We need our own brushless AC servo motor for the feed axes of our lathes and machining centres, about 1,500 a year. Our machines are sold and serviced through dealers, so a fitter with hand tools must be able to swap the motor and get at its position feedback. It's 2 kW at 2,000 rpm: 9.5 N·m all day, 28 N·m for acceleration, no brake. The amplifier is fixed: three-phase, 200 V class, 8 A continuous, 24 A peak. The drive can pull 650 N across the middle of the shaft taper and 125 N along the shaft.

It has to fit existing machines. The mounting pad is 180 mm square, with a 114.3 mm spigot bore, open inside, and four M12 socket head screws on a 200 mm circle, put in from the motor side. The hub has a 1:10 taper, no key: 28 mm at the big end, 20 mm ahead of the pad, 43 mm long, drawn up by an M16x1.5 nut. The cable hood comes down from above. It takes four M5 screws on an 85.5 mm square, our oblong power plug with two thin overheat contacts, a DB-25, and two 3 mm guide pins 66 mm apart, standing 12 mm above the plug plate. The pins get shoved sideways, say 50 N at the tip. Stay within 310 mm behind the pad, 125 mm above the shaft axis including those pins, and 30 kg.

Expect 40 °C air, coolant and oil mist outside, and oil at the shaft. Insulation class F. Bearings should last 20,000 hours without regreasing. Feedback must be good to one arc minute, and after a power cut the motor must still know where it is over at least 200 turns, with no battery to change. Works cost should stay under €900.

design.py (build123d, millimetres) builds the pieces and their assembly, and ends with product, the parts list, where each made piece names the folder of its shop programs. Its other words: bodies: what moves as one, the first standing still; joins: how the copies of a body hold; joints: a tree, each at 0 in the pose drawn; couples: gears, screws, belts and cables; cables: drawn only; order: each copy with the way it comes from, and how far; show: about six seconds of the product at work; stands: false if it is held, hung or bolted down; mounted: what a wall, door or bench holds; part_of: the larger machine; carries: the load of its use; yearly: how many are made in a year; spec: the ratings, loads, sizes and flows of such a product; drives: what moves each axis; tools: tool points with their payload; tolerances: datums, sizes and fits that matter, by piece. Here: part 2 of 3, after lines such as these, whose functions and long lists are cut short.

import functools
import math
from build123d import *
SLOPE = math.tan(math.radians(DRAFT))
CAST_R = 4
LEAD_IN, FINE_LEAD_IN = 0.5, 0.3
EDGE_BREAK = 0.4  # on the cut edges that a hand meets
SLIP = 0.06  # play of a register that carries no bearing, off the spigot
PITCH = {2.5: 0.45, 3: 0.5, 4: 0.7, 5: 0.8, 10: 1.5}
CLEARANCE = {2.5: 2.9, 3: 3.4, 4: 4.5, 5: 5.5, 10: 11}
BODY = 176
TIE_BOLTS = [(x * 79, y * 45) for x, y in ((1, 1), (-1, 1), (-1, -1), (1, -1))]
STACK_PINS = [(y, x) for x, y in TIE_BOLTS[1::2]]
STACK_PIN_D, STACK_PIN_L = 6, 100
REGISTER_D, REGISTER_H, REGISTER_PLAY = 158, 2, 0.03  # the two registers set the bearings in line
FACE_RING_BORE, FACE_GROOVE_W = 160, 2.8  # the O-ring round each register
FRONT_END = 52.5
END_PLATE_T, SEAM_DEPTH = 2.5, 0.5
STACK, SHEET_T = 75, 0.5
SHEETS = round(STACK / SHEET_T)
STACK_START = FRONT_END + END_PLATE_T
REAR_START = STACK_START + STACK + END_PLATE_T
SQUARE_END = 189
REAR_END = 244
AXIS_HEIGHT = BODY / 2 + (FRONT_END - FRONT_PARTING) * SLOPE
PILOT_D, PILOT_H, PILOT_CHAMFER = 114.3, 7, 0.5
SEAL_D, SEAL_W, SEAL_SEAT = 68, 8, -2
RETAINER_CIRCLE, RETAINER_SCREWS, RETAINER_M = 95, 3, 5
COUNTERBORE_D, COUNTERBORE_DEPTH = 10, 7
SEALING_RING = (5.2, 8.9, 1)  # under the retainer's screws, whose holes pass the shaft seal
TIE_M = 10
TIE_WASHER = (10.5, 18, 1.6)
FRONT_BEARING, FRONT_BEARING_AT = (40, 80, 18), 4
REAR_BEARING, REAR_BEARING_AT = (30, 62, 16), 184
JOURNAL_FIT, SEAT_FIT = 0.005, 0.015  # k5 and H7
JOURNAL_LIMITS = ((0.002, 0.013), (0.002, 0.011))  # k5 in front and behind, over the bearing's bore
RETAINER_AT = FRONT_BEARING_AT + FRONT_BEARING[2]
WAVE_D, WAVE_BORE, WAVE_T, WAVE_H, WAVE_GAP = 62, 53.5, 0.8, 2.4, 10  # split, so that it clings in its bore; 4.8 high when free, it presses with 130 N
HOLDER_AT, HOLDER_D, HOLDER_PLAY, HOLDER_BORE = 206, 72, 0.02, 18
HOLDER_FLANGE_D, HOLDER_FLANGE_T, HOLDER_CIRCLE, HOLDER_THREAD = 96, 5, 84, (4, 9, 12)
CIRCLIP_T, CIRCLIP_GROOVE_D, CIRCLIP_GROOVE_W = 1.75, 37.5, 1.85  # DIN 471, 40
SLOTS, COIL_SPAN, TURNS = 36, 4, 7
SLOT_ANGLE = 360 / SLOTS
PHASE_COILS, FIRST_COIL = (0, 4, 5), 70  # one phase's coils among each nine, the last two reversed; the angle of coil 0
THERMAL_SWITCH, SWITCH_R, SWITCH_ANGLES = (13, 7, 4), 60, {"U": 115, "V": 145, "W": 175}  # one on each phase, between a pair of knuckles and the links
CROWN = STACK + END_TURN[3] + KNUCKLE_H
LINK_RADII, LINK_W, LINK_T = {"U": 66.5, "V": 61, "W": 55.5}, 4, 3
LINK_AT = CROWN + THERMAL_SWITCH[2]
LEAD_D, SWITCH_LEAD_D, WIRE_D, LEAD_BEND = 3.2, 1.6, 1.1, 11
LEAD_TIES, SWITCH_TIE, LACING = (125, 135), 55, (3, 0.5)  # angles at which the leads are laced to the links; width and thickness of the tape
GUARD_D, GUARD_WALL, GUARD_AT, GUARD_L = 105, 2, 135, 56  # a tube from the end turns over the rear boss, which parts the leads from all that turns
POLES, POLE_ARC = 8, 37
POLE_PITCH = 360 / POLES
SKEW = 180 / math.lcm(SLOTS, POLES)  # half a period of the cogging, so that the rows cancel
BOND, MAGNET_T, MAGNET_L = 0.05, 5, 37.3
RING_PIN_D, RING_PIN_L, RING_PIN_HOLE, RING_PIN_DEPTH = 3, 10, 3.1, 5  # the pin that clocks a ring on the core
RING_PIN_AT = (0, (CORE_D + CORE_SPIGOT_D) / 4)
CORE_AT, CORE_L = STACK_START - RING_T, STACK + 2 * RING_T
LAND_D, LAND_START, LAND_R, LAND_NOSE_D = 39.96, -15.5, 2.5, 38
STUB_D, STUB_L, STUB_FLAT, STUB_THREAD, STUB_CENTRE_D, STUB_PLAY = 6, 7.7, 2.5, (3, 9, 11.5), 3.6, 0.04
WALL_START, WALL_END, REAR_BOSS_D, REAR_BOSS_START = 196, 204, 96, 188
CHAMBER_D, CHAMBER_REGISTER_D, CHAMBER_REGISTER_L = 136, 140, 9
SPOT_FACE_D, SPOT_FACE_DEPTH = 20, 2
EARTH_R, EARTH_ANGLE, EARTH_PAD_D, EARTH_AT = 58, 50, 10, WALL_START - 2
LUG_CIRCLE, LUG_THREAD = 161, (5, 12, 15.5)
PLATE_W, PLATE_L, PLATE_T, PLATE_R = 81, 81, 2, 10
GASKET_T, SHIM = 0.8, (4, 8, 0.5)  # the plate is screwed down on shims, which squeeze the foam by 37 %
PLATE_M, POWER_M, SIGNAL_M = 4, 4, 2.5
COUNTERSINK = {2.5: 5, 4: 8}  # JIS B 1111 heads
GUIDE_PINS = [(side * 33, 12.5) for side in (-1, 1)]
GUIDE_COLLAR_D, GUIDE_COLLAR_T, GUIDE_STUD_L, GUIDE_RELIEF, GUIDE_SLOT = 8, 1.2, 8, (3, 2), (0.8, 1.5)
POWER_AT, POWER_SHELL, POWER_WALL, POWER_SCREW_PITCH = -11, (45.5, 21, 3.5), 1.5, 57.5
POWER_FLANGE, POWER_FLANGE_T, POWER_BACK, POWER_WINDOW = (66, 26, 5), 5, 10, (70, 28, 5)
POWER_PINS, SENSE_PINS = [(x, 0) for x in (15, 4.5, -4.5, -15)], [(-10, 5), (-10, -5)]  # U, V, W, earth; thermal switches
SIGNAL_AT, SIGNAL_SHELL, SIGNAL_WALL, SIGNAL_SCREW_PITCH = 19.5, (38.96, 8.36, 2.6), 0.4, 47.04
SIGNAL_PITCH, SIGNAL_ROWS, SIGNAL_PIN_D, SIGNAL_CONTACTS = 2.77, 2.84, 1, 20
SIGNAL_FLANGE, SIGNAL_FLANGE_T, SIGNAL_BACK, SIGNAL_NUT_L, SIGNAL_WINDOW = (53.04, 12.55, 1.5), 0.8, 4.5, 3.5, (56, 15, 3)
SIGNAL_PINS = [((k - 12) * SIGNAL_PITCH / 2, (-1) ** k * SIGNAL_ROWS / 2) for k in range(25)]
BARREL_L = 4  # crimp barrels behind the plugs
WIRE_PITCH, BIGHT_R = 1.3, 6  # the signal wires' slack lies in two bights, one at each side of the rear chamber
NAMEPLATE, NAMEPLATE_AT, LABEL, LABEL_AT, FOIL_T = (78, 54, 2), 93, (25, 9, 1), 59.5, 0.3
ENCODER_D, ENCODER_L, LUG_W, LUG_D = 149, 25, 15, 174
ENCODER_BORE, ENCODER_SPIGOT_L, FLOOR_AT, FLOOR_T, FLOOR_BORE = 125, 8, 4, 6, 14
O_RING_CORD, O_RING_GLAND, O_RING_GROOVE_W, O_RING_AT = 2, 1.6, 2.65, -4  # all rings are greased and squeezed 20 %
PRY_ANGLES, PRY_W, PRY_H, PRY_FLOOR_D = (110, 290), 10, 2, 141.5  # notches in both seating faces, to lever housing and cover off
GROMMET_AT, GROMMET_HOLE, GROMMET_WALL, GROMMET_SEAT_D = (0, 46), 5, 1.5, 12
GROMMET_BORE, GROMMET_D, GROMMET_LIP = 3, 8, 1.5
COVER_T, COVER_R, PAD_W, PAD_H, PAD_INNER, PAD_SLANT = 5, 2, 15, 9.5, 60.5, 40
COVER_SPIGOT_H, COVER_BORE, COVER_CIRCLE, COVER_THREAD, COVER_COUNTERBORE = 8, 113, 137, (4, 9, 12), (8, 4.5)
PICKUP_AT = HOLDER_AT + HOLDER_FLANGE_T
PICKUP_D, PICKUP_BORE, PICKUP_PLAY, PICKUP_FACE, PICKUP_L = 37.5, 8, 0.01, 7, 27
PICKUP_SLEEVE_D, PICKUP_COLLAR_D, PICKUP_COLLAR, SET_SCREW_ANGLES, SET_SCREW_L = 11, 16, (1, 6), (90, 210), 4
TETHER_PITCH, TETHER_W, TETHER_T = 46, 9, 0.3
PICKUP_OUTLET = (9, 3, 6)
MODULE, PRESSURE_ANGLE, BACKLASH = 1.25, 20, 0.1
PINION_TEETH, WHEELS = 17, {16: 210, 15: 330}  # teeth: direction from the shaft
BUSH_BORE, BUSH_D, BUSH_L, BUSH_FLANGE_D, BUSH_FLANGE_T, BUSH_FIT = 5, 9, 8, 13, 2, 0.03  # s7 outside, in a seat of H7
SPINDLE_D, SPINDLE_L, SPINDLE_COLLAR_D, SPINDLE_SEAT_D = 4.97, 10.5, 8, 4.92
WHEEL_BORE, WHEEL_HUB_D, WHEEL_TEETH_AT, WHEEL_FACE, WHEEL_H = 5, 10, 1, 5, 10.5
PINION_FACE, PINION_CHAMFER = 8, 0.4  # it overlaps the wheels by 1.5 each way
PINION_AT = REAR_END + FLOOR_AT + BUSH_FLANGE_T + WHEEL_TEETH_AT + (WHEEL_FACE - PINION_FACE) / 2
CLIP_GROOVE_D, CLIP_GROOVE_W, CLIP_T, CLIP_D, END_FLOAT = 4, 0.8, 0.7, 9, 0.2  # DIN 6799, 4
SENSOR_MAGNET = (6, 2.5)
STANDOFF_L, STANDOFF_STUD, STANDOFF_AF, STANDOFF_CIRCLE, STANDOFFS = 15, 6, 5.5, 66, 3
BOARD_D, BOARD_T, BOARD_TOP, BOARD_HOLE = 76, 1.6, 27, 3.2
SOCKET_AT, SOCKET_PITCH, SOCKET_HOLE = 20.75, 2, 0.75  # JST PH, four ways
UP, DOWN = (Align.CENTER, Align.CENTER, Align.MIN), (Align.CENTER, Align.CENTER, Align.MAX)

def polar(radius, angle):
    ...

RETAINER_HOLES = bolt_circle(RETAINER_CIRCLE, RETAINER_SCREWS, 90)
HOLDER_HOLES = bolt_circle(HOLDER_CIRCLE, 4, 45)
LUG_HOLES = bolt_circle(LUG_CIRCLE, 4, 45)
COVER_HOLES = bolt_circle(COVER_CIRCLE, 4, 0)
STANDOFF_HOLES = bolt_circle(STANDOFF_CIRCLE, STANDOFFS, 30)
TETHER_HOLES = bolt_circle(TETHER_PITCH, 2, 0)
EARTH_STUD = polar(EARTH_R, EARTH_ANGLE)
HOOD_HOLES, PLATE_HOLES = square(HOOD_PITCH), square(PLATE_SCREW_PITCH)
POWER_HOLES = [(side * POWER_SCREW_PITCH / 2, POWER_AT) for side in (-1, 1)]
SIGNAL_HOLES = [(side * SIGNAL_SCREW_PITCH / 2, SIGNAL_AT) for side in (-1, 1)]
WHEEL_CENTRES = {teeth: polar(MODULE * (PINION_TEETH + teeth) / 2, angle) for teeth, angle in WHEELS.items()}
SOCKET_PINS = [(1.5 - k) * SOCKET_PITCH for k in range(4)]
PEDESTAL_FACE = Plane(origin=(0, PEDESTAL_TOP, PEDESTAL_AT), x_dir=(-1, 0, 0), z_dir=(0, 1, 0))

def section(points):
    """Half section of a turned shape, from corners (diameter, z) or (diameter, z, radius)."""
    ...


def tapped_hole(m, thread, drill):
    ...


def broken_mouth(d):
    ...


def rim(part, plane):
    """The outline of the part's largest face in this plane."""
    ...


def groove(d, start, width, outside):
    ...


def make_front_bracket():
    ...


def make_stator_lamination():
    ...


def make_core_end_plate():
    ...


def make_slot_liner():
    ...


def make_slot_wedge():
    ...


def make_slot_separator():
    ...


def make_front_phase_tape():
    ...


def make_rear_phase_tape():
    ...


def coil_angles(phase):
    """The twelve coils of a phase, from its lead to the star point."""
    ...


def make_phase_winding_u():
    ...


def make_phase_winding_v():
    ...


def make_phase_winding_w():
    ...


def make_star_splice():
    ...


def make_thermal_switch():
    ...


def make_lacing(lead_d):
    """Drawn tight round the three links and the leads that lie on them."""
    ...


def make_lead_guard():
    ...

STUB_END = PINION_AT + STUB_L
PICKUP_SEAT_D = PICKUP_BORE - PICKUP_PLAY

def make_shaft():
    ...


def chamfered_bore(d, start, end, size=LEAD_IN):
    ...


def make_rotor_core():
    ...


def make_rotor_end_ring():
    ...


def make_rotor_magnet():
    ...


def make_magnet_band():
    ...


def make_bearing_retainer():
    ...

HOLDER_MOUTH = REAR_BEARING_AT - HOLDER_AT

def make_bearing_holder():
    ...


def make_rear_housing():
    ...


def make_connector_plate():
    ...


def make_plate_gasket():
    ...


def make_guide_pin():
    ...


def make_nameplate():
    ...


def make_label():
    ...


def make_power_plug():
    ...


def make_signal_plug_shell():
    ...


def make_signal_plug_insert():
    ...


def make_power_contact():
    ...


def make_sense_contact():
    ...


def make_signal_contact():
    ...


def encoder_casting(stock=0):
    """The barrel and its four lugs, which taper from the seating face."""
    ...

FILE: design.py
ENCODER_SPIGOT = [(CHAMBER_REGISTER_D - SLIP - 2 * LEAD_IN, -ENCODER_SPIGOT_L), (CHAMBER_REGISTER_D - SLIP, -ENCODER_SPIGOT_L + 1), (CHAMBER_REGISTER_D - SLIP, 0)]
ENCODER_ROOM = [(ENCODER_BORE + 2 * LEAD_IN, ENCODER_L), (ENCODER_BORE, ENCODER_L - 3 * LEAD_IN), (ENCODER_BORE, FLOOR_AT, 1), (FLOOR_BORE, FLOOR_AT)]
ENCODER_RECESS = [(ENCODER_BORE, -ENCODER_SPIGOT_L), (ENCODER_BORE, FLOOR_AT - FLOOR_T, 1), (FLOOR_BORE, FLOOR_AT - FLOOR_T)]


def o_ring_groove(bore):
    """Diameter, front flank and width of the groove in a spigot that seals in this bore."""
    return bore - 2 * O_RING_GLAND, O_RING_AT - O_RING_GROOVE_W / 2, O_RING_GROOVE_W


def make_encoder_housing():
    with BuildPart() as housing:
        add(encoder_casting())
        revolve(section([(0, -ENCODER_SPIGOT_L), *ENCODER_SPIGOT, (0, 0)]), Axis.Z)
        revolve(groove(*o_ring_groove(CHAMBER_REGISTER_D), ENCODER_D), Axis.Z, mode=Mode.SUBTRACT)
        revolve(section([(0, ENCODER_L), *ENCODER_ROOM, *ENCODER_RECESS[::-1], (0, -ENCODER_SPIGOT_L)]), Axis.Z, mode=Mode.SUBTRACT)
        for z in (0, ENCODER_L - PRY_H):
            with BuildSketch(Plane.XY.offset(z)):
                with Locations(*[Rot(0, 0, angle) * Pos(PRY_FLOOR_D / 2, 0) for angle in PRY_ANGLES]):
                    SlotOverall(2 * PRY_W, PRY_W, align=(Align.MIN, Align.CENTER))
            extrude(amount=PRY_H, mode=Mode.SUBTRACT)
        with Locations(*LUG_HOLES):
            Cylinder(CLEARANCE[LUG_THREAD[0]] / 2, ENCODER_L, align=UP, mode=Mode.SUBTRACT)
        with Locations(*[(x, y, ENCODER_L) for x, y in COVER_HOLES]):
            tapped_hole(*COVER_THREAD)
        for places, d in ((WHEEL_CENTRES.values(), BUSH_D), (STANDOFF_HOLES, 3), ([GROMMET_AT], GROMMET_HOLE)):
            with Locations(*[(x, y, FLOOR_AT) for x, y in places]):
                Cylinder(d / 2, FLOOR_T, align=DOWN, mode=Mode.SUBTRACT)
        with Locations((*GROMMET_AT, FLOOR_AT - GROMMET_WALL)):
            Cylinder(GROMMET_SEAT_D / 2, FLOOR_T, align=DOWN, mode=Mode.SUBTRACT)
    return housing.part


@functools.cache
def cover_casting():
    """A shallow lid with four screw pads, seated on z = 0."""
    with BuildPart() as casting:
        revolve(section([(0, 0), (ENCODER_D, 0), (ENCODER_D - 2 * SLOPE * COVER_T, COVER_T, COVER_R), (0, COVER_T)]), Axis.Z)
        with BuildSketch(Plane.XY.offset(PAD_H)):
            with PolarLocations(ENCODER_D / 2, 4):
                SlotOverall(ENCODER_D - 2 * PAD_INNER, PAD_W)
        extrude(amount=COVER_T - COVER_R - PAD_H, taper=-PAD_SLANT)
        Cone(ENCODER_D / 2, ENCODER_D / 2 - SLOPE * PAD_H, PAD_H, align=UP, mode=Mode.INTERSECT)
    return casting.part


COVER_SPIGOT = [(ENCODER_BORE - SLIP - 2 * LEAD_IN, -COVER_SPIGOT_H), (ENCODER_BORE - SLIP, -COVER_SPIGOT_H + LEAD_IN), (ENCODER_BORE - SLIP, 0)]


def cover_hollow(depth):
    """The inside of the spigot, as cast."""
    return [(0, 0), (COVER_BORE, 0, CAST_R), (COVER_BORE + 4 * SLOPE * depth, -depth)]


def make_end_cover():
    with BuildPart() as cover:
        add(cover_casting())
        chamfer(rim(cover, Plane.XY).edges(), EDGE_BREAK)
        revolve(section([*cover_hollow(COVER_SPIGOT_H), *COVER_SPIGOT, (ENCODER_BORE - SLIP, COVER_T / 2), (0, COVER_T / 2)]), Axis.Z)
        revolve(groove(*o_ring_groove(ENCODER_BORE), ENCODER_D), Axis.Z, mode=Mode.SUBTRACT)
        with Locations(*[(x, y, PAD_H) for x, y in COVER_HOLES]):
            CounterBoreHole(CLEARANCE[COVER_THREAD[0]] / 2, COVER_COUNTERBORE[0] / 2, COVER_COUNTERBORE[1])
            broken_mouth(COVER_COUNTERBORE[0])
    return cover.part


def gear_outline(teeth, z):
    """Involute teeth, the first on +x."""
    pitch, pressure = MODULE * teeth / 2, math.radians(PRESSURE_ANGLE)
    base, root, tip = pitch * math.cos(pressure), pitch - 1.25 * MODULE, pitch + MODULE
    involute = lambda a: math.tan(a) - a
    half = lambda r: math.degrees((math.pi * MODULE / 2 - BACKLASH) / (2 * pitch) + involute(pressure) - involute(math.acos(min(base / r, 1))))
    radii = [base + (tip - base) * (k / 5) ** 1.5 for k in range(6)]
    with BuildSketch(Plane.XY.offset(z)) as outline:
        with BuildLine():
            for middle in (k * 360 / teeth for k in range(teeth)):
                for side in (-1, 1):
                    Line(polar(root, middle + side * half(base)), polar(base, middle + side * half(base)))
                    Spline(*[polar(r, middle + side * half(r)) for r in radii])
                CenterArc((0, 0), tip, middle - half(tip), 2 * half(tip))
                CenterArc((0, 0), root, middle + half(base), 360 / teeth - 2 * half(base))
        make_face()
    return outline.sketch


def make_encoder_pinion():
    mouth = STUB_D / 2 + PINION_CHAMFER
    with BuildPart() as pinion:
        extrude(gear_outline(PINION_TEETH, 0), amount=PINION_FACE)
        with BuildSketch():
            Circle(STUB_D / 2)
            with Locations((0, STUB_FLAT)):
                Rectangle(STUB_D, STUB_D, align=(Align.CENTER, Align.MIN), mode=Mode.SUBTRACT)
        extrude(amount=PINION_FACE, mode=Mode.SUBTRACT)
        Cone(mouth, 0, mouth, align=UP, mode=Mode.SUBTRACT)  # leads the stub in, and clears the radius at its root
    return pinion.part


TEETH_END = WHEEL_TEETH_AT + WHEEL_FACE
SPINDLE_JOURNAL = [(SPINDLE_D - 2 * LEAD_IN, -SPINDLE_L), (SPINDLE_D, -SPINDLE_L + LEAD_IN), (SPINDLE_D, 0), (SPINDLE_COLLAR_D, 0)]
SPINDLE_SEAT = [(SPINDLE_SEAT_D - 2 * LEAD_IN, TEETH_END), (SPINDLE_SEAT_D, TEETH_END - LEAD_IN), (SPINDLE_SEAT_D, WHEEL_TEETH_AT), (SPINDLE_COLLAR_D, WHEEL_TEETH_AT)]
CLIP_GROOVE_AT = -BUSH_L - END_FLOAT - CLIP_GROOVE_W
MAGNET_SEAT_D = SENSOR_MAGNET[0] + 2 * BOND


def make_wheel_spindle():
    with BuildPart() as spindle:
        revolve(section([(0, -SPINDLE_L), *SPINDLE_JOURNAL, *SPINDLE_SEAT[::-1], (0, TEETH_END)]), Axis.Z)
        revolve(groove(CLIP_GROOVE_D, CLIP_GROOVE_AT, CLIP_GROOVE_W, SPINDLE_COLLAR_D), Axis.Z, mode=Mode.SUBTRACT)
    return spindle.part


def counter_wheel(teeth):
    mouth = WHEEL_BORE / 2 + FINE_LEAD_IN
    with BuildPart() as wheel:
        extrude(gear_outline(teeth, WHEEL_TEETH_AT), amount=WHEEL_FACE)
        with Locations((0, 0, WHEEL_H)):
            Cylinder(WHEEL_HUB_D / 2, WHEEL_H - TEETH_END, align=DOWN)
            CounterBoreHole(WHEEL_BORE / 2, MAGNET_SEAT_D / 2, SENSOR_MAGNET[1], WHEEL_H)
        with Locations((0, 0, WHEEL_TEETH_AT)):
            Cone(mouth, 0, mouth, align=UP, mode=Mode.SUBTRACT)
    return wheel.part


def make_counter_wheel_16():
    return counter_wheel(16)


def make_counter_wheel_15():
    return counter_wheel(15)


def make_encoder_board():
    with BuildPart() as board:
        with BuildSketch():
            Circle(BOARD_D / 2)
            with Locations((0, BOARD_TOP)):
                Rectangle(BOARD_D, BOARD_D, align=(Align.CENTER, Align.MIN), mode=Mode.SUBTRACT)
            for places, d in ((STANDOFF_HOLES, BOARD_HOLE), ([(x, SOCKET_AT) for x in SOCKET_PINS], SOCKET_HOLE)):
                with Locations(*places):
                    Circle(d / 2, mode=Mode.SUBTRACT)
        extrude(amount=BOARD_T)
    return board.part


# Bought parts, to their catalogue sizes
SOCKET_HEAD = {4: (7, 3), 5: (8.5, 4), 10: (16, 8)}  # ISO 4762: head and key
PAN_HEAD = {3: (5.6, 2.4), 4: (8, 3.1)}  # ISO 7045: diameter and height
PLUG_HEIGHT, PLUG_END, LUG_T, LUG_BARREL = 2.4, 8.25, 0.8, (4, 7, 11.8)
LOCK_WASHER, PINION_WASHER = (4.1, 7.6, 0.9), (3.2, 7, 0.5)
RING_PIN_WALL, RING_PIN_SLOT = 0.6, 0.36


def shank(m, length):
    return [(m, -length + 0.12 * m), (0.76 * m, -length), (0, -length)]


def hex_socket(key, top, depth):
    with BuildSketch(Plane.XY.offset(top)) as socket:
        RegularPolygon(key / 2, 6, major_radius=False)
    extrude(socket.sketch, amount=-depth, mode=Mode.SUBTRACT)


def cross_recess(m, top):
    with BuildSketch(Plane.XY.offset(top)) as cross:
        Rectangle(1.05 * m, 0.25 * m)
        Rectangle(0.25 * m, 1.05 * m)
    with BuildPart() as recess:
        extrude(cross.sketch, amount=-m / 2)
        revolve(section([(0, top), (1.05 * m, top), (0.4 * m, top - m / 2), (0, top - m / 2)]), Axis.Z, mode=Mode.INTERSECT)
    add(recess.part, mode=Mode.SUBTRACT)


def make_socket_screw(m, length):
    head, key = SOCKET_HEAD[m]
    with BuildPart() as screw:
        revolve(section([(0, m), (0.9 * head, m), (head, 0.9 * m), (head, 0), (m, 0), *shank(m, length)]), Axis.Z)
        hex_socket(key, m, 0.55 * m)
    return screw.part


def make_pan_screw(m, length):
    head, height = PAN_HEAD[m]
    with BuildPart() as screw:
        revolve(section([(0, height), (head, height, 0.55 * height), (head, 0), (m, 0), *shank(m, length)]), Axis.Z)
        cross_recess(m, height)
    return screw.part


def make_countersunk_screw(m, length):
    with BuildPart() as screw:
        revolve(section([(0, 0), (COUNTERSINK[m], 0), (m, (m - COUNTERSINK[m]) / 2), *shank(m, length)]), Axis.Z)
        cross_recess(m, 0)
    return screw.part


def make_set_screw(m, length):
    with BuildPart() as screw:
        revolve(section([(0, 0), (m, 0), *shank(m, length)]), Axis.Z)
        hex_socket(m / 2, 0, 0.52 * m)
    return screw.part


def make_spring_pin():
    with BuildPart() as pin:
        with Locations((0, 0, -RING_PIN_L / 2)):
            Cylinder(RING_PIN_D / 2, RING_PIN_L)
            chamfer(pin.edges().filter_by(GeomType.CIRCLE), RING_PIN_WALL, 0.5 * RING_PIN_WALL)
            Cylinder(RING_PIN_D / 2 - RING_PIN_WALL, RING_PIN_L, mode=Mode.SUBTRACT)
        with Locations((0, -RING_PIN_D / 2, -RING_PIN_L / 2)):
            Box(RING_PIN_SLOT, RING_PIN_D, RING_PIN_L, mode=Mode.SUBTRACT)
    return pin.part


def make_angle_encoder():
    """Its case, with the lead outlet and the two legs of the spring tether."""
    leg, tip = PICKUP_D / 2 - 1, (TETHER_PITCH + TETHER_W) / 2
    with BuildPart() as case:
        revolve(section([(PICKUP_SLEEVE_D + 0.2, PICKUP_FACE), (PICKUP_D, PICKUP_FACE), (PICKUP_D, PICKUP_L, 1), (PICKUP_SLEEVE_D + 0.2, PICKUP_L)]), Axis.Z)
        with Locations((0, PICKUP_D / 2, PICKUP_L - 1)):
            Box(*PICKUP_OUTLET, align=DOWN)
        with BuildSketch():
            SlotOverall(2 * tip, TETHER_W)
            Rectangle(2 * leg, TETHER_W, mode=Mode.SUBTRACT)
            with Locations(*TETHER_HOLES):
                Circle(CLEARANCE[3] / 2, mode=Mode.SUBTRACT)
        extrude(amount=TETHER_T)
        with GridLocations(2 * leg + TETHER_T, 0, 2, 1):
            Box(TETHER_T, TETHER_W, PICKUP_FACE, align=UP)
    return case.part


SET_SCREW_Z = sum(PICKUP_COLLAR) / 2
SET_SCREW_PLACES = [Rot(0, 0, angle) * Pos(PICKUP_SEAT_D / 2 + SET_SCREW_L, 0, SET_SCREW_Z) * Rot(0, 90, 0) for angle in SET_SCREW_ANGLES]


def make_angle_encoder_sleeve():
    start, end = PICKUP_COLLAR
    with BuildPart() as sleeve:
        revolve(section([(PICKUP_COLLAR_D, start), (PICKUP_COLLAR_D, end), (PICKUP_SLEEVE_D, end), (PICKUP_SLEEVE_D, PICKUP_L), *chamfered_bore(PICKUP_BORE, start, PICKUP_L)[::-1]]), Axis.Z)
        with Locations(*SET_SCREW_PLACES):
            Cylinder(3 / 2, PICKUP_COLLAR_D - PICKUP_BORE + 2, mode=Mode.SUBTRACT)
    return sleeve.part


def make_ring(bore, outside, height):
    with BuildPart() as ring:
        revolve(groove(bore, 0, height, outside), Axis.Z)
    return ring.part


def make_round(d, height, edge):
    with BuildPart() as rod:
        Cylinder(d / 2, height, align=UP)
        chamfer(rod.edges().filter_by(GeomType.CIRCLE), edge)
    return rod.part


def ball_track(bore, outside, width, play):
    with BuildSketch(Plane.XZ) as balls:
        with Locations(((bore + outside) / 4, width / 2)):
            Circle(0.15 * (outside - bore) + play)
    return balls.sketch


def make_inner_ring(bore, outside, width):
    split = bore + 0.32 * (outside - bore)
    with BuildPart() as ring:
        revolve(section([(split, 0), (split, width), (bore, width, 1), (bore, 0, 1)]), Axis.Z)
        revolve(ball_track(bore, outside, width, 0.02), Axis.Z, mode=Mode.SUBTRACT)
    return ring.part


def make_outer_ring(bore, outside, width):
    """With its balls and both shields."""
    split, land = bore + 0.32 * (outside - bore) + 0.1, outside - 0.25 * (outside - bore)
    with BuildPart() as ring:
        revolve(section([(split, 0.6), (land, 0.6), (land, 0), (outside, 0, 1), (outside, width, 1), (land, width), (land, width - 0.6), (split, width - 0.6)]), Axis.Z)
        revolve(ball_track(bore, outside, width, 0), Axis.Z)
    return ring.part


def make_shaft_seal():
    """Its open side faces the machine's oil, at z = 0."""
    with BuildPart() as seal:
        revolve(section([(SEAL_D, 0), (SEAL_D, SEAL_W - 0.7), (SEAL_D - 1.4, SEAL_W), (43, SEAL_W), (43, 5.5), (LAND_D, 2), (42, 0.3), (47, 0.3), (52, 1), (52, 3),
                         (48, 6), (64, 6), (64, 0)]), Axis.Z)
    return seal.part


def make_circlip():
    inner, lug, gap = CIRCLIP_GROOVE_D / 2, 6, 5
    with BuildPart() as clip:
        with BuildSketch():
            with Locations((0, 1)):
                Circle(inner + 3.4)
            Rectangle(gap + 10, inner + lug, align=(Align.CENTER, Align.MAX))
            Circle(inner + lug, mode=Mode.INTERSECT)
            Circle(inner, mode=Mode.SUBTRACT)
            Rectangle(gap, inner + 2 * lug, align=(Align.CENTER, Align.MAX), mode=Mode.SUBTRACT)
            with Locations((-gap, -inner - lug / 2), (gap, -inner - lug / 2)):
                Circle(1.25, mode=Mode.SUBTRACT)  # for the pliers
        extrude(amount=CIRCLIP_T)
    return clip.part


def make_e_clip():
    with BuildPart() as clip:
        with BuildSketch():
            Circle(CLIP_D / 2)
            Circle(CLIP_GROOVE_D / 2, mode=Mode.SUBTRACT)
            Rectangle(CLIP_D, 0.84 * CLIP_GROOVE_D, align=(Align.MIN, Align.CENTER), mode=Mode.SUBTRACT)
        extrude(amount=CLIP_T)
    return clip.part


def make_wave_washer():
    wave = (WAVE_H - WAVE_T) / 2
    rims = [Edge.make_spline([(*polar(d / 2, a), wave - wave * math.cos(math.radians(3 * a))) for a in range(WAVE_GAP // 2, 360, 5)]) for d in (WAVE_BORE, WAVE_D)]
    with BuildPart() as washer:
        extrude(Face.make_surface_from_curves(*rims), amount=WAVE_T, dir=(0, 0, 1))
    return washer.part


def make_o_ring(outside):
    with BuildPart() as ring:
        Torus((outside - O_RING_CORD) / 2, O_RING_CORD / 2)
    return ring.part


def make_grommet():
    top, bottom, edge = GROMMET_LIP, -GROMMET_WALL - GROMMET_LIP, 0.4 * GROMMET_LIP
    with BuildPart() as grommet:
        revolve(section([(GROMMET_BORE, top, edge / 2), (GROMMET_D, top, edge), (GROMMET_D, 0, edge), (GROMMET_HOLE, 0), (GROMMET_HOLE, -GROMMET_WALL),
                         (GROMMET_D, -GROMMET_WALL, edge), (GROMMET_D, bottom, edge), (GROMMET_BORE, bottom, edge / 2)]), Axis.Z)
    return grommet.part


def make_cable_tie():
    """Drawn tight round the board's four wires."""
    with BuildPart() as tie:
        with BuildSketch():
            Circle(GROMMET_BORE / 2 + 1)
            with Locations((GROMMET_BORE / 2 + 0.3, 0)):
                Rectangle(3.5, 4.5, align=(Align.MIN, Align.CENTER))
            Circle(GROMMET_BORE / 2, mode=Mode.SUBTRACT)
        extrude(amount=2.5)
    return tie.part


def make_lock_washer():
    bore, outside, height = LOCK_WASHER
    with BuildPart() as washer:
        revolve(groove(bore, 0, height, outside), Axis.Z, 355)
    return washer.part


def make_bush():
    end = BUSH_FLANGE_T - BUSH_L
    with BuildPart() as bush:
        revolve(section([*chamfered_bore(BUSH_BORE, end, BUSH_FLANGE_T, 0.3), (BUSH_FLANGE_D, BUSH_FLANGE_T), (BUSH_FLANGE_D, 0), (BUSH_D + BUSH_FIT, 0),
                         (BUSH_D + BUSH_FIT, end + 0.3), (BUSH_D - 0.6, end)]), Axis.Z)
    return bush.part


def make_standoff():
    with BuildPart() as standoff:
        with BuildSketch():
            RegularPolygon(STANDOFF_AF / 2, 6, major_radius=False, rotation=30)
        extrude(amount=STANDOFF_L)
        revolve(section([(0, 0), (3, 0), *shank(3, STANDOFF_STUD)]), Axis.Z)
        with Locations((0, 0, STANDOFF_L)):
            Cylinder(3 / 2, STANDOFF_STUD, align=DOWN, mode=Mode.SUBTRACT)
    return standoff.part


def make_earth_lug():
    barrel, start, end = LUG_BARREL
    with BuildPart() as lug:
        with BuildSketch():
            Circle(8.5 / 2)
            Rectangle(start + 0.6, 0.85 * barrel, align=(Align.MIN, Align.CENTER))
            Circle(4.3 / 2, mode=Mode.SUBTRACT)
        extrude(amount=LUG_T)
        with BuildSketch(Plane.YZ.offset(start)):
            with Locations((0, barrel / 2)):
                Circle(barrel / 2)
                Circle(barrel / 2 - LUG_T, mode=Mode.SUBTRACT)
        extrude(amount=end - start)
    return lug.part


def make_board_socket():
    with BuildPart() as socket:
        with Locations((0, -1.35, 0)):
            Box(9.9, 7.6, 2 * PLUG_HEIGHT, align=(Align.CENTER, Align.MIN, Align.MIN))
        with Locations((0, 1.5, PLUG_HEIGHT)):
            Box(8.6, 7, 3.6, align=(Align.CENTER, Align.MIN, Align.CENTER), mode=Mode.SUBTRACT)
        with Locations((0, 1.5, 2 * PLUG_HEIGHT)):
            Box(4, 7, 2, align=(Align.CENTER, Align.MIN, Align.CENTER), mode=Mode.SUBTRACT)  # keyway
        with Locations(*[(x, 0) for x in SOCKET_PINS]):
            Box(0.5, 0.5, 3.4, align=DOWN)
    return socket.part


def make_board_plug():
    with BuildPart() as plug:
        with Locations((0, 1.5, PLUG_HEIGHT)):
            Box(8.6, PLUG_END - 1.5, 3.6, align=(Align.CENTER, Align.MIN, Align.CENTER))
            Box(3.8, PLUG_END - 1.5, PLUG_HEIGHT, align=(Align.CENTER, Align.MIN, Align.MIN))  # key
    return plug.part


# Frames of the assembly: the shaft points to -y
MOTOR = Location(Plane(origin=(0, 0, AXIS_HEIGHT), x_dir=(-1, 0, 0), z_dir=(0, 1, 0)))
FLIP = Rot(0, 180, 0)


def station(z, x=0, y=0):
    return MOTOR * Pos(x, y, z)


STATOR = station(STACK_START)
PLATE = MOTOR * Location(PEDESTAL_FACE) * Pos(0, 0, SHIM[2])
POWER, SIGNAL = PLATE * Pos(0, POWER_AT), PLATE * Pos(0, SIGNAL_AT)
FLOOR = station(REAR_END + FLOOR_AT)
COVER = station(REAR_END + ENCODER_L)
BOARD = FLOOR * Pos(0, 0, STANDOFF_L + BOARD_T) * FLIP
SOCKET = BOARD * Pos(0, SOCKET_AT, BOARD_T)
PICKUP = station(PICKUP_AT)
EARTH = station(EARTH_AT, *EARTH_STUD) * Rot(0, 0, EARTH_ANGLE + 90) * FLIP
SWITCHES = [STATOR * Rot(0, 0, angle) * Pos(SWITCH_R, 0, CROWN) for angle in SWITCH_ANGLES.values()]
RING_PIN_PLACES = [STATOR * Pos(*RING_PIN_AT, z) for z in (RING_PIN_DEPTH, STACK - RING_PIN_DEPTH + RING_PIN_L)]
WHEEL = {teeth: FLOOR * Pos(*WHEEL_CENTRES[teeth], BUSH_FLANGE_T) * Rot(0, 0, angle + 180 + (0.5 + angle * PINION_TEETH / 360) * 360 / teeth) for teeth, angle in WHEELS.items()}
SLOT_PLACES = [STATOR * Rot(0, 0, k * SLOT_ANGLE) for k in range(SLOTS)]
MAGNET_PLACES = {pole: [STATOR * Pos(0, 0, STACK / 2 + row * STACK / 4) * Rot(0, 0, k * POLE_PITCH + row * SKEW / 2) for row in (-1, 1) for k in range(first, POLES, 2)]
                 for first, pole in enumerate("NS")}


def on_links(angle, lift=0):
    return STATOR * Rot(0, 0, angle) * Pos(LINK_RADII["V"], 0, LINK_AT + lift)


if __name__ == "__main__":
    lamination, end_plate, liner, wedge, separator = make_stator_lamination(), make_core_end_plate(), make_slot_liner(), make_slot_wedge(), make_slot_separator()
    magnet, end_ring, ring_pin, stack_pin = make_rotor_magnet(), make_rotor_end_ring(), make_spring_pin(), make_round(STACK_PIN_D, STACK_PIN_L, 0.6)
    thermal_switch, lead_lacing, face_ring, spindle = make_thermal_switch(), make_lacing(LEAD_D), make_o_ring(FACE_RING_BORE + 2 * O_RING_CORD), make_wheel_spindle()
    tie_bolt, retainer_screw, holder_screw = make_socket_screw(TIE_M, 150), make_socket_screw(RETAINER_M, 30), make_socket_screw(4, 12)
    lug_screw, cover_screw, small_screw, set_screw = make_socket_screw(5, 35), make_socket_screw(4, 12), make_pan_screw(3, 6), make_set_screw(3, SET_SCREW_L)
    plate_screw, power_screw, signal_screw = make_countersunk_screw(PLATE_M, 10), make_countersunk_screw(POWER_M, 8), make_countersunk_screw(SIGNAL_M, 6)
    power_contact, sense_contact, signal_contact, guide_pin = make_power_contact(), make_sense_contact(), make_signal_contact(), make_guide_pin()
    bush, e_clip, sensor_magnet, standoff = make_bush(), make_e_clip(), make_round(*SENSOR_MAGNET, 0.2), make_standoff()

    sealing_ring, tie_washer, shim = make_ring(*SEALING_RING), make_ring(*TIE_WASHER), make_ring(*SHIM)
    assembly = Compound(children=[
        MOTOR * make_front_bracket(),  # Front bracket-1
        station(SEAL_SEAT - SEAL_W) * make_shaft_seal(),  # Shaft seal-1
        station(FRONT_BEARING_AT) * make_outer_ring(*FRONT_BEARING),  # Front bearing outer ring-1
        station(FRONT_BEARING_AT) * make_inner_ring(*FRONT_BEARING),  # Front bearing inner ring-1
        station(FRONT_BEARING_AT - CIRCLIP_T) * make_circlip(),  # Circlip-1
        station(RETAINER_AT) * make_bearing_retainer(),  # Bearing retainer-1
        *[station(COUNTERBORE_DEPTH - PILOT_H, *at) * FLIP * sealing_ring for at in RETAINER_HOLES],  # Sealing ring
        *[station(COUNTERBORE_DEPTH - PILOT_H - SEALING_RING[2], *at) * FLIP * retainer_screw for at in RETAINER_HOLES],  # Retainer screw
        MOTOR * make_shaft(),  # Shaft-1
        station(CORE_AT) * make_rotor_core(),  # Rotor core-1
        STATOR * FLIP * end_ring,  # Rotor end ring-1
        STATOR * Pos(0, 0, STACK) * end_ring,  # Rotor end ring-2
        *[place * ring_pin for place in RING_PIN_PLACES],  # Ring pin
        *[place * magnet for place in MAGNET_PLACES["N"]],  # Rotor magnet N
        *[place * magnet for place in MAGNET_PLACES["S"]],  # Rotor magnet S
        STATOR * make_magnet_band(),  # Magnet band-1
        *[station(z) * end_plate for z in (FRONT_END, STACK_START + STACK)],  # Core end plate
        *[station(z) * face_ring for z in (FRONT_END - O_RING_GLAND / 2, REAR_START + O_RING_GLAND / 2)],  # Stator O-ring
        *[STATOR * Pos(0, 0, k * SHEET_T) * lamination for k in range(SHEETS)],  # Stator lamination
        *[STATOR * Pos(*at, (STACK - STACK_PIN_L) / 2) * stack_pin for at in STACK_PINS],  # Stack pin
        *[place * liner for place in SLOT_PLACES],  # Slot liner
        *[place * separator for place in SLOT_PLACES],  # Slot separator
        *[place * wedge for place in SLOT_PLACES],  # Slot wedge
        STATOR * make_phase_winding_u(),  # Phase winding U-1
        STATOR * make_phase_winding_v(),  # Phase winding V-1
        STATOR * make_phase_winding_w(),  # Phase winding W-1
        STATOR * make_front_phase_tape(),  # Front phase tape-1
        STATOR * Pos(0, 0, STACK) * make_rear_phase_tape(),  # Rear phase tape-1
        on_links(FIRST_COIL, LINK_T) * make_star_splice(),  # Star splice-1
        *[place * thermal_switch for place in SWITCHES],  # Thermal switch
        *[on_links(angle) * lead_lacing for angle in LEAD_TIES],  # Lead lacing
        on_links(SWITCH_TIE) * make_lacing(SWITCH_LEAD_D),  # Switch lead lacing-1
        station(GUARD_AT) * make_lead_guard(),  # Lead guard-1
        MOTOR * make_rear_housing(),  # Rear housing-1
        *[station(SQUARE_END - SPOT_FACE_DEPTH, *at) * tie_washer for at in TIE_BOLTS],  # Tie washer
        *[station(SQUARE_END - SPOT_FACE_DEPTH + TIE_WASHER[2], *at) * tie_bolt for at in TIE_BOLTS],  # Tie bolt
        EARTH * make_earth_lug(),  # Earth lug-1
        EARTH * Pos(0, 0, LUG_T) * make_lock_washer(),  # Earth lock washer-1
        EARTH * Pos(0, 0, LUG_T + LOCK_WASHER[2]) * make_pan_screw(4, 8),  # Earth screw-1
        station(REAR_BEARING_AT) * make_outer_ring(*REAR_BEARING),  # Rear bearing outer ring-1
        station(REAR_BEARING_AT) * make_inner_ring(*REAR_BEARING),  # Rear bearing inner ring-1
        station(REAR_BEARING_AT + REAR_BEARING[2]) * make_wave_washer(),  # Wave washer-1
        station(HOLDER_AT) * make_bearing_holder(),  # Bearing holder-1
        *[station(HOLDER_AT + HOLDER_FLANGE_T, *at) * holder_screw for at in HOLDER_HOLES],  # Holder screw
        PICKUP * make_angle_encoder(),  # Angle encoder-1
        PICKUP * make_angle_encoder_sleeve(),  # Angle encoder sleeve-1
        *[PICKUP * place * set_screw for place in SET_SCREW_PLACES],  # Collar screw
        *[PICKUP * Pos(*at, TETHER_T) * small_screw for at in TETHER_HOLES],  # Tether screw
        station(REAR_END) * make_encoder_housing(),  # Encoder housing-1
        station(REAR_END + O_RING_AT) * make_o_ring(CHAMBER_REGISTER_D),  # Housing O-ring-1
        *[station(REAR_END + ENCODER_L, *at) * lug_screw for at in LUG_HOLES],  # Encoder housing screw
        FLOOR * Pos(*GROMMET_AT) * make_grommet(),  # Grommet-1
        FLOOR * Pos(*GROMMET_AT, GROMMET_LIP) * make_cable_tie(),  # Cable tie-1
        *[FLOOR * Pos(*at) * bush for at in WHEEL_CENTRES.values()],  # Wheel bush
        *[place * spindle for place in WHEEL.values()],  # Wheel spindle
        WHEEL[16] * make_counter_wheel_16(),  # Counter wheel 16T-1
        WHEEL[15] * make_counter_wheel_15(),  # Counter wheel 15T-1
        *[place * Pos(0, 0, CLIP_GROOVE_AT + (CLIP_GROOVE_W - CLIP_T) / 2) * e_clip for place in WHEEL.values()],  # E-clip
        *[place * Pos(0, 0, WHEEL_H - SENSOR_MAGNET[1]) * sensor_magnet for place in WHEEL.values()],  # Sensor magnet
        station(PINION_AT) * make_encoder_pinion(),  # Encoder pinion-1
        station(PINION_AT + PINION_FACE) * make_ring(*PINION_WASHER),  # Pinion washer-1
        station(PINION_AT + PINION_FACE + PINION_WASHER[2]) * make_pan_screw(3, 8),  # Pinion screw-1
        *[FLOOR * Pos(*at) * standoff for at in STANDOFF_HOLES],  # Standoff
        BOARD * make_encoder_board(),  # Encoder board-1
        SOCKET * make_board_socket(),  # Board socket-1
        SOCKET * make_board_plug(),  # Board plug-1
        *[FLOOR * Pos(*at, STANDOFF_L + BOARD_T) * small_screw for at in STANDOFF_HOLES],  # Board screw
        COVER * Pos(0, 0, O_RING_AT) * make_o_ring(ENCODER_BORE),  # Cover O-ring-1
        COVER * make_end_cover(),  # End cover-1
        *[COVER * Pos(*at, PAD_H - COVER_COUNTERBORE[1]) * cover_screw for at in COVER_HOLES],  # Cover screw
        PLATE * Pos(0, 0, -(GASKET_T + SHIM[2]) / 2) * make_plate_gasket(),  # Plate gasket-1
        *[PLATE * Pos(*at, -SHIM[2]) * shim for at in PLATE_HOLES + GUIDE_PINS],  # Shim
        PLATE * make_connector_plate(),  # Connector plate-1
        *[PLATE * Pos(*at, PLATE_T) * plate_screw for at in PLATE_HOLES],  # Plate screw
        POWER * make_power_plug(),  # Power plug-1
        *[POWER * Pos(*at) * power_contact for at in POWER_PINS],  # Power contact
        *[POWER * Pos(*at) * sense_contact for at in SENSE_PINS],  # Sense contact
        *[PLATE * Pos(*at, PLATE_T) * power_screw for at in POWER_HOLES],  # Power plug screw
        SIGNAL * make_signal_plug_shell(),  # Signal plug shell-1
        SIGNAL * make_signal_plug_insert(),  # Signal plug insert-1
        *[SIGNAL * Pos(*at) * signal_contact for at in SIGNAL_PINS[:SIGNAL_CONTACTS]],  # Signal contact
        *[PLATE * Pos(*at, PLATE_T) * signal_screw for at in SIGNAL_HOLES],  # Signal plug screw
        *[PLATE * Pos(*at) * guide_pin for at in GUIDE_PINS],  # Guide pin
        Pos(0, NAMEPLATE_AT, AXIS_HEIGHT + BODY / 2) * make_nameplate(),  # Nameplate-1
        Pos(0, LABEL_AT, AXIS_HEIGHT + BODY / 2) * make_label(),  # Label-1
    ])


def copies(name, count):
    return [f"{name}-{k + 1}" for k in range(count)]


def made(folder, material, finish, **more):
    return {"folder": folder, "material": material, "finish": finish, **more}


def bought(name, material, finish, **more):
    return {"bought": name, "material": material, "finish": finish, **more}


def thread(male, m, start, end, at=(0, 0)):
    return {"male": male, "d": m, "pitch": PITCH[m], "from": [*at, start], "to": [*at, end]}


def countersunk(m, length):
    return bought(f"countersunk cross-recess screw JIS B 1111 M{m}x{length}", "steel", "brass", threads=[thread(True, m, (m - COUNTERSINK[m]) / 2, -length)])


def fit(d, z, size):
    """A round face and its band about the size as drawn."""
    return {"at": [d / 2, 0, z], "size": size}


def journal(bearing, at, limits):
    return fit(bearing[0] + JOURNAL_FIT, at + bearing[2] / 2, [round(limit - JOURNAL_FIT, 3) for limit in limits])


def bracket_fits(face, way, bore):
    """Stator face and register are the datums; the bore is turned with them, in one chucking."""
    spigot = fit(REGISTER_D - REGISTER_PLAY, face + way * REGISTER_H / 2, "js6")
    return {"datums": [[0, BODY / 2 - 2, face], spigot["at"]], "features": [spigot, bore]}


def spot(place, point, way):
    """A point of a cable and its direction, given in a frame of the assembly."""
    at = (place * Pos(*point)).position
    return ["frame", [round(v, 2) for v in at], [round(v, 3) for v in ((place * Pos(*point) * Pos(*way)).position - at).normalized()]]


def along(radius, z, start, end):
    """A lead's way round the axis, from one angle to another."""
    steps, way = math.ceil(abs(end - start) / 20), math.copysign(90, end - start)
    return [spot(MOTOR, (*polar(radius, a), z), (*polar(1, a + way), 0)) for a in (start + (end - start) * k / steps for k in range(steps + 1))]


def to_plug(radius, angle, z, pin):
    """A lead that runs away from the top turns back at this angle and station, and rises to its contact.
    The bight lets the connector plate be lifted 40 mm, and lies outside the lead guard."""
    barrel, side = (MOTOR.inverse() * POWER * Pos(*pin, POWER_BARREL)).position, math.copysign(1, angle - 90)
    end = math.degrees(math.acos((barrel.X - side * LEAD_BEND) / (radius + LEAD_BEND)))
    apex = angle + side * math.degrees(abs(barrel.Z - z) / 2 / radius)
    return [spot(MOTOR, (*polar(radius, apex), (z + barrel.Z) / 2), (0, 0, barrel.Z - z)), *along(radius, barrel.Z, angle, end),
            spot(MOTOR, (barrel.X, polar(radius + LEAD_BEND, end)[1], barrel.Z), (0, 1, 0)), spot(POWER, (*pin, POWER_BARREL), (0, 0, 1))]


def cable(d, colour, *points):
    return {"d": d, "finish": f"{colour} plastic", "through": list(points)}


def phase_lead(phase, pin, colour):
    radius, start, z, turn = LINK_RADII[phase], coil_angles(phase)[0], LINKS_END + LEAD_D / 2, LEAD_TIES[-1] + 5
    root = spot(MOTOR, (*polar(radius, start), LINKS_END), (*polar(1, start + 90), 0.3))
    return cable(LEAD_D, colour, root, *along(radius, z, start + 11, turn), *to_plug(radius, turn, z, pin))


def switch_tail(k, side, way):
    """Where a wire leaves (way 1) or enters (way -1) a thermal switch, and where it meets its ring outside the end turns."""
    angle = list(SWITCH_ANGLES.values())[k] + side * SWITCH_SPLAY
    return [spot(SWITCHES[k], (THERMAL_SWITCH[0] / 2, side * 1.5, THERMAL_SWITCH[2] / 2), (way, 0, 0)),
            spot(MOTOR, (*polar(SWITCH_RING, angle), SWITCH_Z), (*polar(1, angle + 90 * side * way), 0))][::way]


def alarm_lead(start, lane, pin):
    """From the ring outside the end turns onto the links, under the lacing, and to a sense contact."""
    radius, z, turn = LINK_RADII[lane], LINKS_END + SWITCH_LEAD_D / 2, SWITCH_TIE - 5
    return cable(SWITCH_LEAD_D, "orange", *start, *along(radius, z, SWITCH_TIE + 3, turn), *to_plug(radius, turn, z, pin))


def bight(z, x, y, tilt, lane):
    """Half a turn, out to the side and back; lane counts the wires from the innermost."""
    place = station(z, x, y) * Rot(-tilt, 0, 0) * (FLIP if x < 0 else Pos())
    return [spot(place, (*polar(BIGHT_R + lane * WIRE_PITCH, a), 0), (*polar(1, a + 90), 0)) for a in (-90, 0, 90)]


def signal_wire(colour, start, way):
    """A wire of the rear chamber: too short to reach the shaft, with a bight that lets the connector plate be lifted 30 mm."""
    barrel = (MOTOR.inverse() * SIGNAL * Pos(*SIGNAL_PINS[way], SIGNAL_BARREL)).position
    return cable(WIRE_D, colour, *start, spot(MOTOR, (barrel.X, CHAMBER_D / 2 - 6, barrel.Z), (0, 1, 0)), spot(SIGNAL, (*SIGNAL_PINS[way], SIGNAL_BARREL), (0, 0, 1)))


def put(names, way=None, travel=None, **more):
    return {"put": [names] if isinstance(names, str) else names, **({"from": way, "travel": travel} if way else {}), **more}


REAR, FRONT, ABOVE = [0, 1, 0], [0, -1, 0], [0, 0, 1]
SHEET_COPIES = copies("Stator lamination", SHEETS)
WELDED_STACK = ["Core end plate-1", *SHEET_COPIES, "Core end plate-2"]
MAGNET_COPIES = copies("Rotor magnet N", POLES) + copies("Rotor magnet S", POLES)
SIGNAL_COPIES = copies("Signal contact", SIGNAL_CONTACTS)
WINDINGS = [f"Phase winding {phase}-1" for phase in "UVW"]
POWER_PLUG = "panel plug, 4 power contacts 30 A 250 V and 2 signal contacts, crimped with insulation grip, brass M4 inserts"
SIGNAL_PLUG = "D-sub plug DB-25P, IEC 60807-3, crimp contacts, M2.5 clinch nuts, 125 C"
ANGLE_ENCODER = ("absolute single-turn optical encoder, size 36, closed, with its own bearings, 8 mm through hollow shaft and spring tether: "
                 "19 bit BiSS, 35 arc seconds, end float 0.5, 5 V 0.1 A, 120 C, six flying leads")
MAGNET_WIRE = f"enamelled copper wire 3 x 1.0, class F, wound, laced and varnished in place, links sleeved: motor winding 200 V 8 A, {SLOTS // 3} coils of {TURNS} turns"
MAGNET = "arc magnet NdFeB N35SH, R46.55 x R41.55 x 37.3, 37 degrees, magnetised radially, {} pole outward and marked"
PHASE_TAPE = "aramid insulating tape 0.25, class F, woven in between the phases of the {} end turns as they are wound"
POWER_BARREL, SIGNAL_BARREL, LINKS_END = -POWER_BACK - BARREL_L, -SIGNAL_BACK - BARREL_L, STACK_START + LINK_AT + LINK_T
SWITCH_RING, SWITCH_SPLAY, SWITCH_Z = 71.5, 5.5, STACK_START + CROWN + THERMAL_SWITCH[2] / 2
BOARD_WIRES = {"red": (-0.6, -0.6), "black": (-0.6, 0.6), "yellow": (0.6, -0.6), "white": (0.6, 0.6)}  # colour and place in the grommet
ENCODER_WIRES = ("red", "black", "yellow", "grey", "brown", "violet")  # green is kept for the earth


def slot_phase(slot, side):
    """The winding whose upper (side 1) or lower (side -1) coil side lies in this slot."""
    angle = (slot + side * COIL_SPAN / 2) * SLOT_ANGLE
    return next(name for name, phase in zip(WINDINGS, "UVW") if any((a - angle) % 360 == 0 for a in coil_angles(phase)))


def way_of(place, way):
    return spot(place, (0, 0, 0), way)[2]


product = {
    "name": "Brushless AC servo motor, 2 kW, with absolute encoder",
    "yearly": 1500,
    "pieces": {
        "Front bracket": made("front_bracket", "cast iron", "cast iron"),  # only the machined faces are bare: the sides are painted black
        "Stator lamination": made("stator_lamination", "electrical steel M400-50A", "black paint"),
        "Core end plate": made("core_end_plate", "mild steel S235", "black paint"),
        "Slot liner": made("slot_liner", "PET", "white plastic"),  # liners, separators and wedges are polyester film faced with fleece, class F
        "Slot wedge": made("slot_wedge", "PET", "white plastic"),
        "Slot separator": made("slot_separator", "PET", "white plastic"),
        "Lead guard": made("lead_guard", "phenolic laminate", "#8a5a2b plastic"),
        "Rear housing": made("rear_housing", "aluminium A356", "black paint"),
        "Shaft": made("shaft", "steel C45", "bright steel", threads=[thread(False, STUB_THREAD[0], STUB_END, STUB_END - STUB_THREAD[1])]),
        "Rotor core": made("rotor_core", "steel C45", "steel"),
        "Rotor end ring": made("rotor_end_ring", "brass C360", "brass"),
        "Bearing retainer": made("bearing_retainer", "free-cutting steel 11SMnPb30", "blackened steel"),
        "Bearing holder": made("bearing_holder", "steel C45", "steel"),
        "Encoder housing": made("encoder_housing", "aluminium A356", "black paint"),
        "End cover": made("end_cover", "aluminium A356", "black paint"),
        "Encoder pinion": made("encoder_pinion", "brass C360", "brass"),
        "Counter wheel 16T": made("counter_wheel_16", "phenolic laminate", "#8a5a2b plastic"),
        "Counter wheel 15T": made("counter_wheel_15", "phenolic laminate", "#8a5a2b plastic"),
        "Wheel spindle": made("wheel_spindle", "stainless steel 420", "stainless steel"),
        "Encoder board": made("encoder_board", "FR4", "green"),
        "Connector plate": made("connector_plate", "steel DC01", "zinc steel"),
        "Plate gasket": made("plate_gasket", "foam", "black rubber"),  # closed-cell nitrile; the machine's cable hood covers plate and plugs
        "Guide pin": made("guide_pin", "stainless steel 420", "stainless steel", threads=[thread(True, PLATE_M, -GUIDE_RELIEF[1], -GUIDE_STUD_L)]),
        "Nameplate": made("nameplate", "PET", "white plastic"),
        "Label": made("label", "PET", "white plastic"),
        **{f"Phase winding {phase}": bought(MAGNET_WIRE, "copper", "copper", grams=570) for phase in "UVW"},
        **{f"{end} phase tape": bought(PHASE_TAPE.format(end.lower()), "aramid paper", "#e8dcb0 plastic", grams=3, flexible=True) for end in ("Front", "Rear")},
        "Star splice": bought("solder splice sleeve, tinned copper, insulated, 3 x 2.5 mm2", "copper", "tin", grams=1.5),
        "Thermal switch": bought("winding thermal switch, bimetal, 130 C, opens when hot, 250 V 2.5 A, in an aramid and polyester cap with sleeved leads: reinforced insulation, 3.75 kV",
                                 "steel", "white plastic", grams=1.5),
        "Lead lacing": bought("polyester lacing tape 3 x 0.5, class F, tied round the phase leads", "polyester", "white plastic", grams=0.1, flexible=True),
        "Switch lead lacing": bought("polyester lacing tape 3 x 0.5, class F, tied round the switches' leads", "polyester", "white plastic", grams=0.1, flexible=True),
        "Stack pin": {"bought": "ISO2338 6x100"},
        "Ring pin": bought("slotted spring pin ISO 8752 3 x 10, heavy duty, 6.32 kN", "spring steel", "oiled spring steel", grams=0.326, flexible=True),
        "Rotor magnet N": bought(MAGNET.format("north"), "neodymium magnet", "nickel", grams=40),
        "Rotor magnet S": bought(MAGNET.format("south"), "neodymium magnet", "nickel", grams=40),
        "Magnet band": bought("aramid cord with epoxy, wound in place", "aramid", "#c9a227 plastic", grams=8),
        "Front bearing outer ring": bought("ball bearing 6208-2Z C3, greased for life, 40 x 80 x 18", "bearing steel", "steel", grams=265),
        "Front bearing inner ring": bought("ball bearing 6208-2Z C3, greased for life, 40 x 80 x 18", "bearing steel", "steel", grams=105),
        "Rear bearing outer ring": bought("ball bearing 6206-2Z C3, greased for life, 30 x 62 x 16", "bearing steel", "steel", grams=145),
        "Rear bearing inner ring": bought("ball bearing 6206-2Z C3, greased for life, 30 x 62 x 16", "bearing steel", "steel", grams=55),
        "Circlip": bought("shaft circlip DIN 471 40 x 1.75, groove 37.5 x 1.85", "spring steel", "blackened spring steel", grams=6, flexible=True),
        "Wave washer": bought("split wave spring washer for bearing 6206, clings in a 62 bore, 62 x 53.5 x 0.8, 130 N", "spring steel", "bright steel", grams=4.7, flexible=True),
        "Shaft seal": bought("rotary shaft seal 40 x 68 x 8, type A, nbr", "rubber", "black rubber", grams=35),
        "Sealing ring": bought("flat sealing ring DIN 7603 5 x 9 x 1, copper, for M5", "copper", "copper", grams=0.37),
        "Stator O-ring": {"bought": "ORING 160x2", "material": "rubber NBR"},
        "Housing O-ring": {"bought": "ORING 136x2", "material": "rubber NBR"},
        "Cover O-ring": {"bought": "ORING 121x2", "material": "rubber NBR"},
        "Shim": bought("shim ring 4 x 8 x 0.5, steel, DIN 988", "steel strip, cold rolled", "steel", grams=0.15),
        "Angle encoder": bought(ANGLE_ENCODER, "aluminium", "aluminium", grams=66),
        "Angle encoder sleeve": bought(ANGLE_ENCODER, "stainless steel", "stainless steel", grams=14,
                                       threads=[{**thread(False, 3, 0, 0), "from": list(place.position), "to": list((place * Pos(0, 0, -SET_SCREW_L)).position)} for place in SET_SCREW_PLACES]),
        "Cable tie": bought("cable tie 2.5 x 100, nylon, 80 N", "PA66", "white plastic", grams=0.2, flexible=True),
        "Grommet": bought("rubber grommet for a 5 mm hole, 5 x 3, 1.5 mm panel", "rubber", "black rubber", grams=0.19, flexible=True),
        "Wheel bush": bought("flanged sintered bush 5 x 9 x 8, flange 13 x 2", "sintered bronze SINT-A50, oil-soaked", "bronze", grams=3.2),
        "E-clip": {"bought": "DIN6799 4"},
        "Sensor magnet": bought("encoder magnet NdFeB N35H 6 x 2.5, magnetised across its diameter, 120 C", "neodymium magnet", "nickel", grams=0.5),
        "Standoff": bought("male-female hexagon standoff M3 x 15 + 6, 5.5 across flats, brass", "brass", "brass", grams=3.3,
                           threads=[thread(True, 3, -0.75, -STANDOFF_STUD), thread(False, 3, STANDOFF_L, STANDOFF_L - STANDOFF_STUD)]),
        "Board socket": bought("JST S4B-PH-K socket, 4 ways, 2 A", "PA66", "white plastic", grams=0.3),
        "Board plug": bought("JST PHR-4 plug, 4 ways, keyed, 2 A", "PA66", "white plastic", grams=0.2),
        "Power plug": bought(POWER_PLUG, "bakelite", "#3a241c plastic", grams=17, threads=[thread(False, POWER_M, 0, -POWER_FLANGE_T, (x, 0)) for x, _ in POWER_HOLES]),
        "Power contact": bought(POWER_PLUG, "brass", "gold"),
        "Sense contact": bought(POWER_PLUG, "brass", "gold"),
        "Signal plug shell": bought(SIGNAL_PLUG, "steel", "brass", threads=[thread(False, SIGNAL_M, 0, -SIGNAL_NUT_L, (x, 0)) for x, _ in SIGNAL_HOLES]),
        "Signal plug insert": bought(SIGNAL_PLUG, "PBT-GF30", "black plastic"),
        "Signal contact": bought(SIGNAL_PLUG, "brass", "gold"),
        "Earth lug": bought("crimp ring terminal M4, bare, 1.5-2.5 mm2", "copper, tinned", "tin", grams=0.74),
        "Earth lock washer": bought("spring lock washer M4, DIN 127 B, 4.1 x 7.6 x 0.9", "zinc steel", "zinc steel", grams=0.186),
        "Earth screw": {"bought": "ISO7045 M4x8"},
        "Tie washer": bought("small washer ISO 7092, 10.5 x 18 x 1.6", "steel", "black paint", grams=2.1),
        # The screws below, the standoffs and the guide pins go in with medium thread glue, which "joins" leaves out
        "Tie bolt": {"bought": "ISO4762 M10x150", "finish": "black paint"},  # tightened to 25 N m
        "Retainer screw": {"bought": "ISO4762 M5x30", "finish": "blackened steel"},
        "Holder screw": {"bought": "ISO4762 M4x12", "finish": "blackened steel"},
        "Tether screw": {"bought": "ISO7045 M3x6"},
        "Collar screw": {"bought": "ISO4026 M3x4"},
        "Encoder housing screw": {"bought": "ISO4762 M5x35", "finish": "blackened steel"},
        "Cover screw": {"bought": "ISO4762 M4x12", "finish": "blackened steel"},
        "Board screw": {"bought": "ISO7045 M3x6"},
        "Pinion screw": {"bought": "ISO7045 M3x8"},
        "Pinion washer": {"bought": "ISO7089 M3"},
        "Plate screw": countersunk(PLATE_M, 10),
        "Power plug screw": countersunk(POWER_M, 8),
        "Signal plug screw": countersunk(SIGNAL_M, 6),
    },
    "tolerances": {
        "Front bracket": bracket_fits(FRONT_END, 1, fit(FRONT_BEARING[1] + SEAT_FIT, FRONT_BEARING_AT + FRONT_BEARING[2] / 2, "JS7")),
        "Rear housing": bracket_fits(REAR_START, -1, fit(HOLDER_D, WALL_START, "JS6")),
        "Core end plate": {"features": [fit(REGISTER_D, END_PLATE_T / 2, "JS7")]},
        "Bearing holder": {"features": [fit(HOLDER_D - HOLDER_PLAY, HOLDER_MOUTH / 2, "js6"), fit(REAR_BEARING[1] + SEAT_FIT, HOLDER_MOUTH / 2, "JS7")]},
        "Shaft": {"features": [journal(FRONT_BEARING, FRONT_BEARING_AT, JOURNAL_LIMITS[0]), journal(REAR_BEARING, REAR_BEARING_AT, JOURNAL_LIMITS[1])]},
    },
    "bodies": {
        "frame": ["Front bracket-1"],
        "rotor": ["Shaft-1", "Rotor core-1", *copies("Rotor end ring", 2), *copies("Ring pin", 2), *MAGNET_COPIES, "Magnet band-1", "Front bearing inner ring-1", "Rear bearing inner ring-1",
                  "Circlip-1", "Angle encoder sleeve-1", *copies("Collar screw", 2), "Encoder pinion-1", "Pinion washer-1", "Pinion screw-1"],
        **{f"counter {teeth}": [f"Counter wheel {teeth}T-1", f"Wheel spindle-{k}", f"E-clip-{k}", f"Sensor magnet-{k}"] for k, teeth in enumerate(WHEELS, 1)},
    },
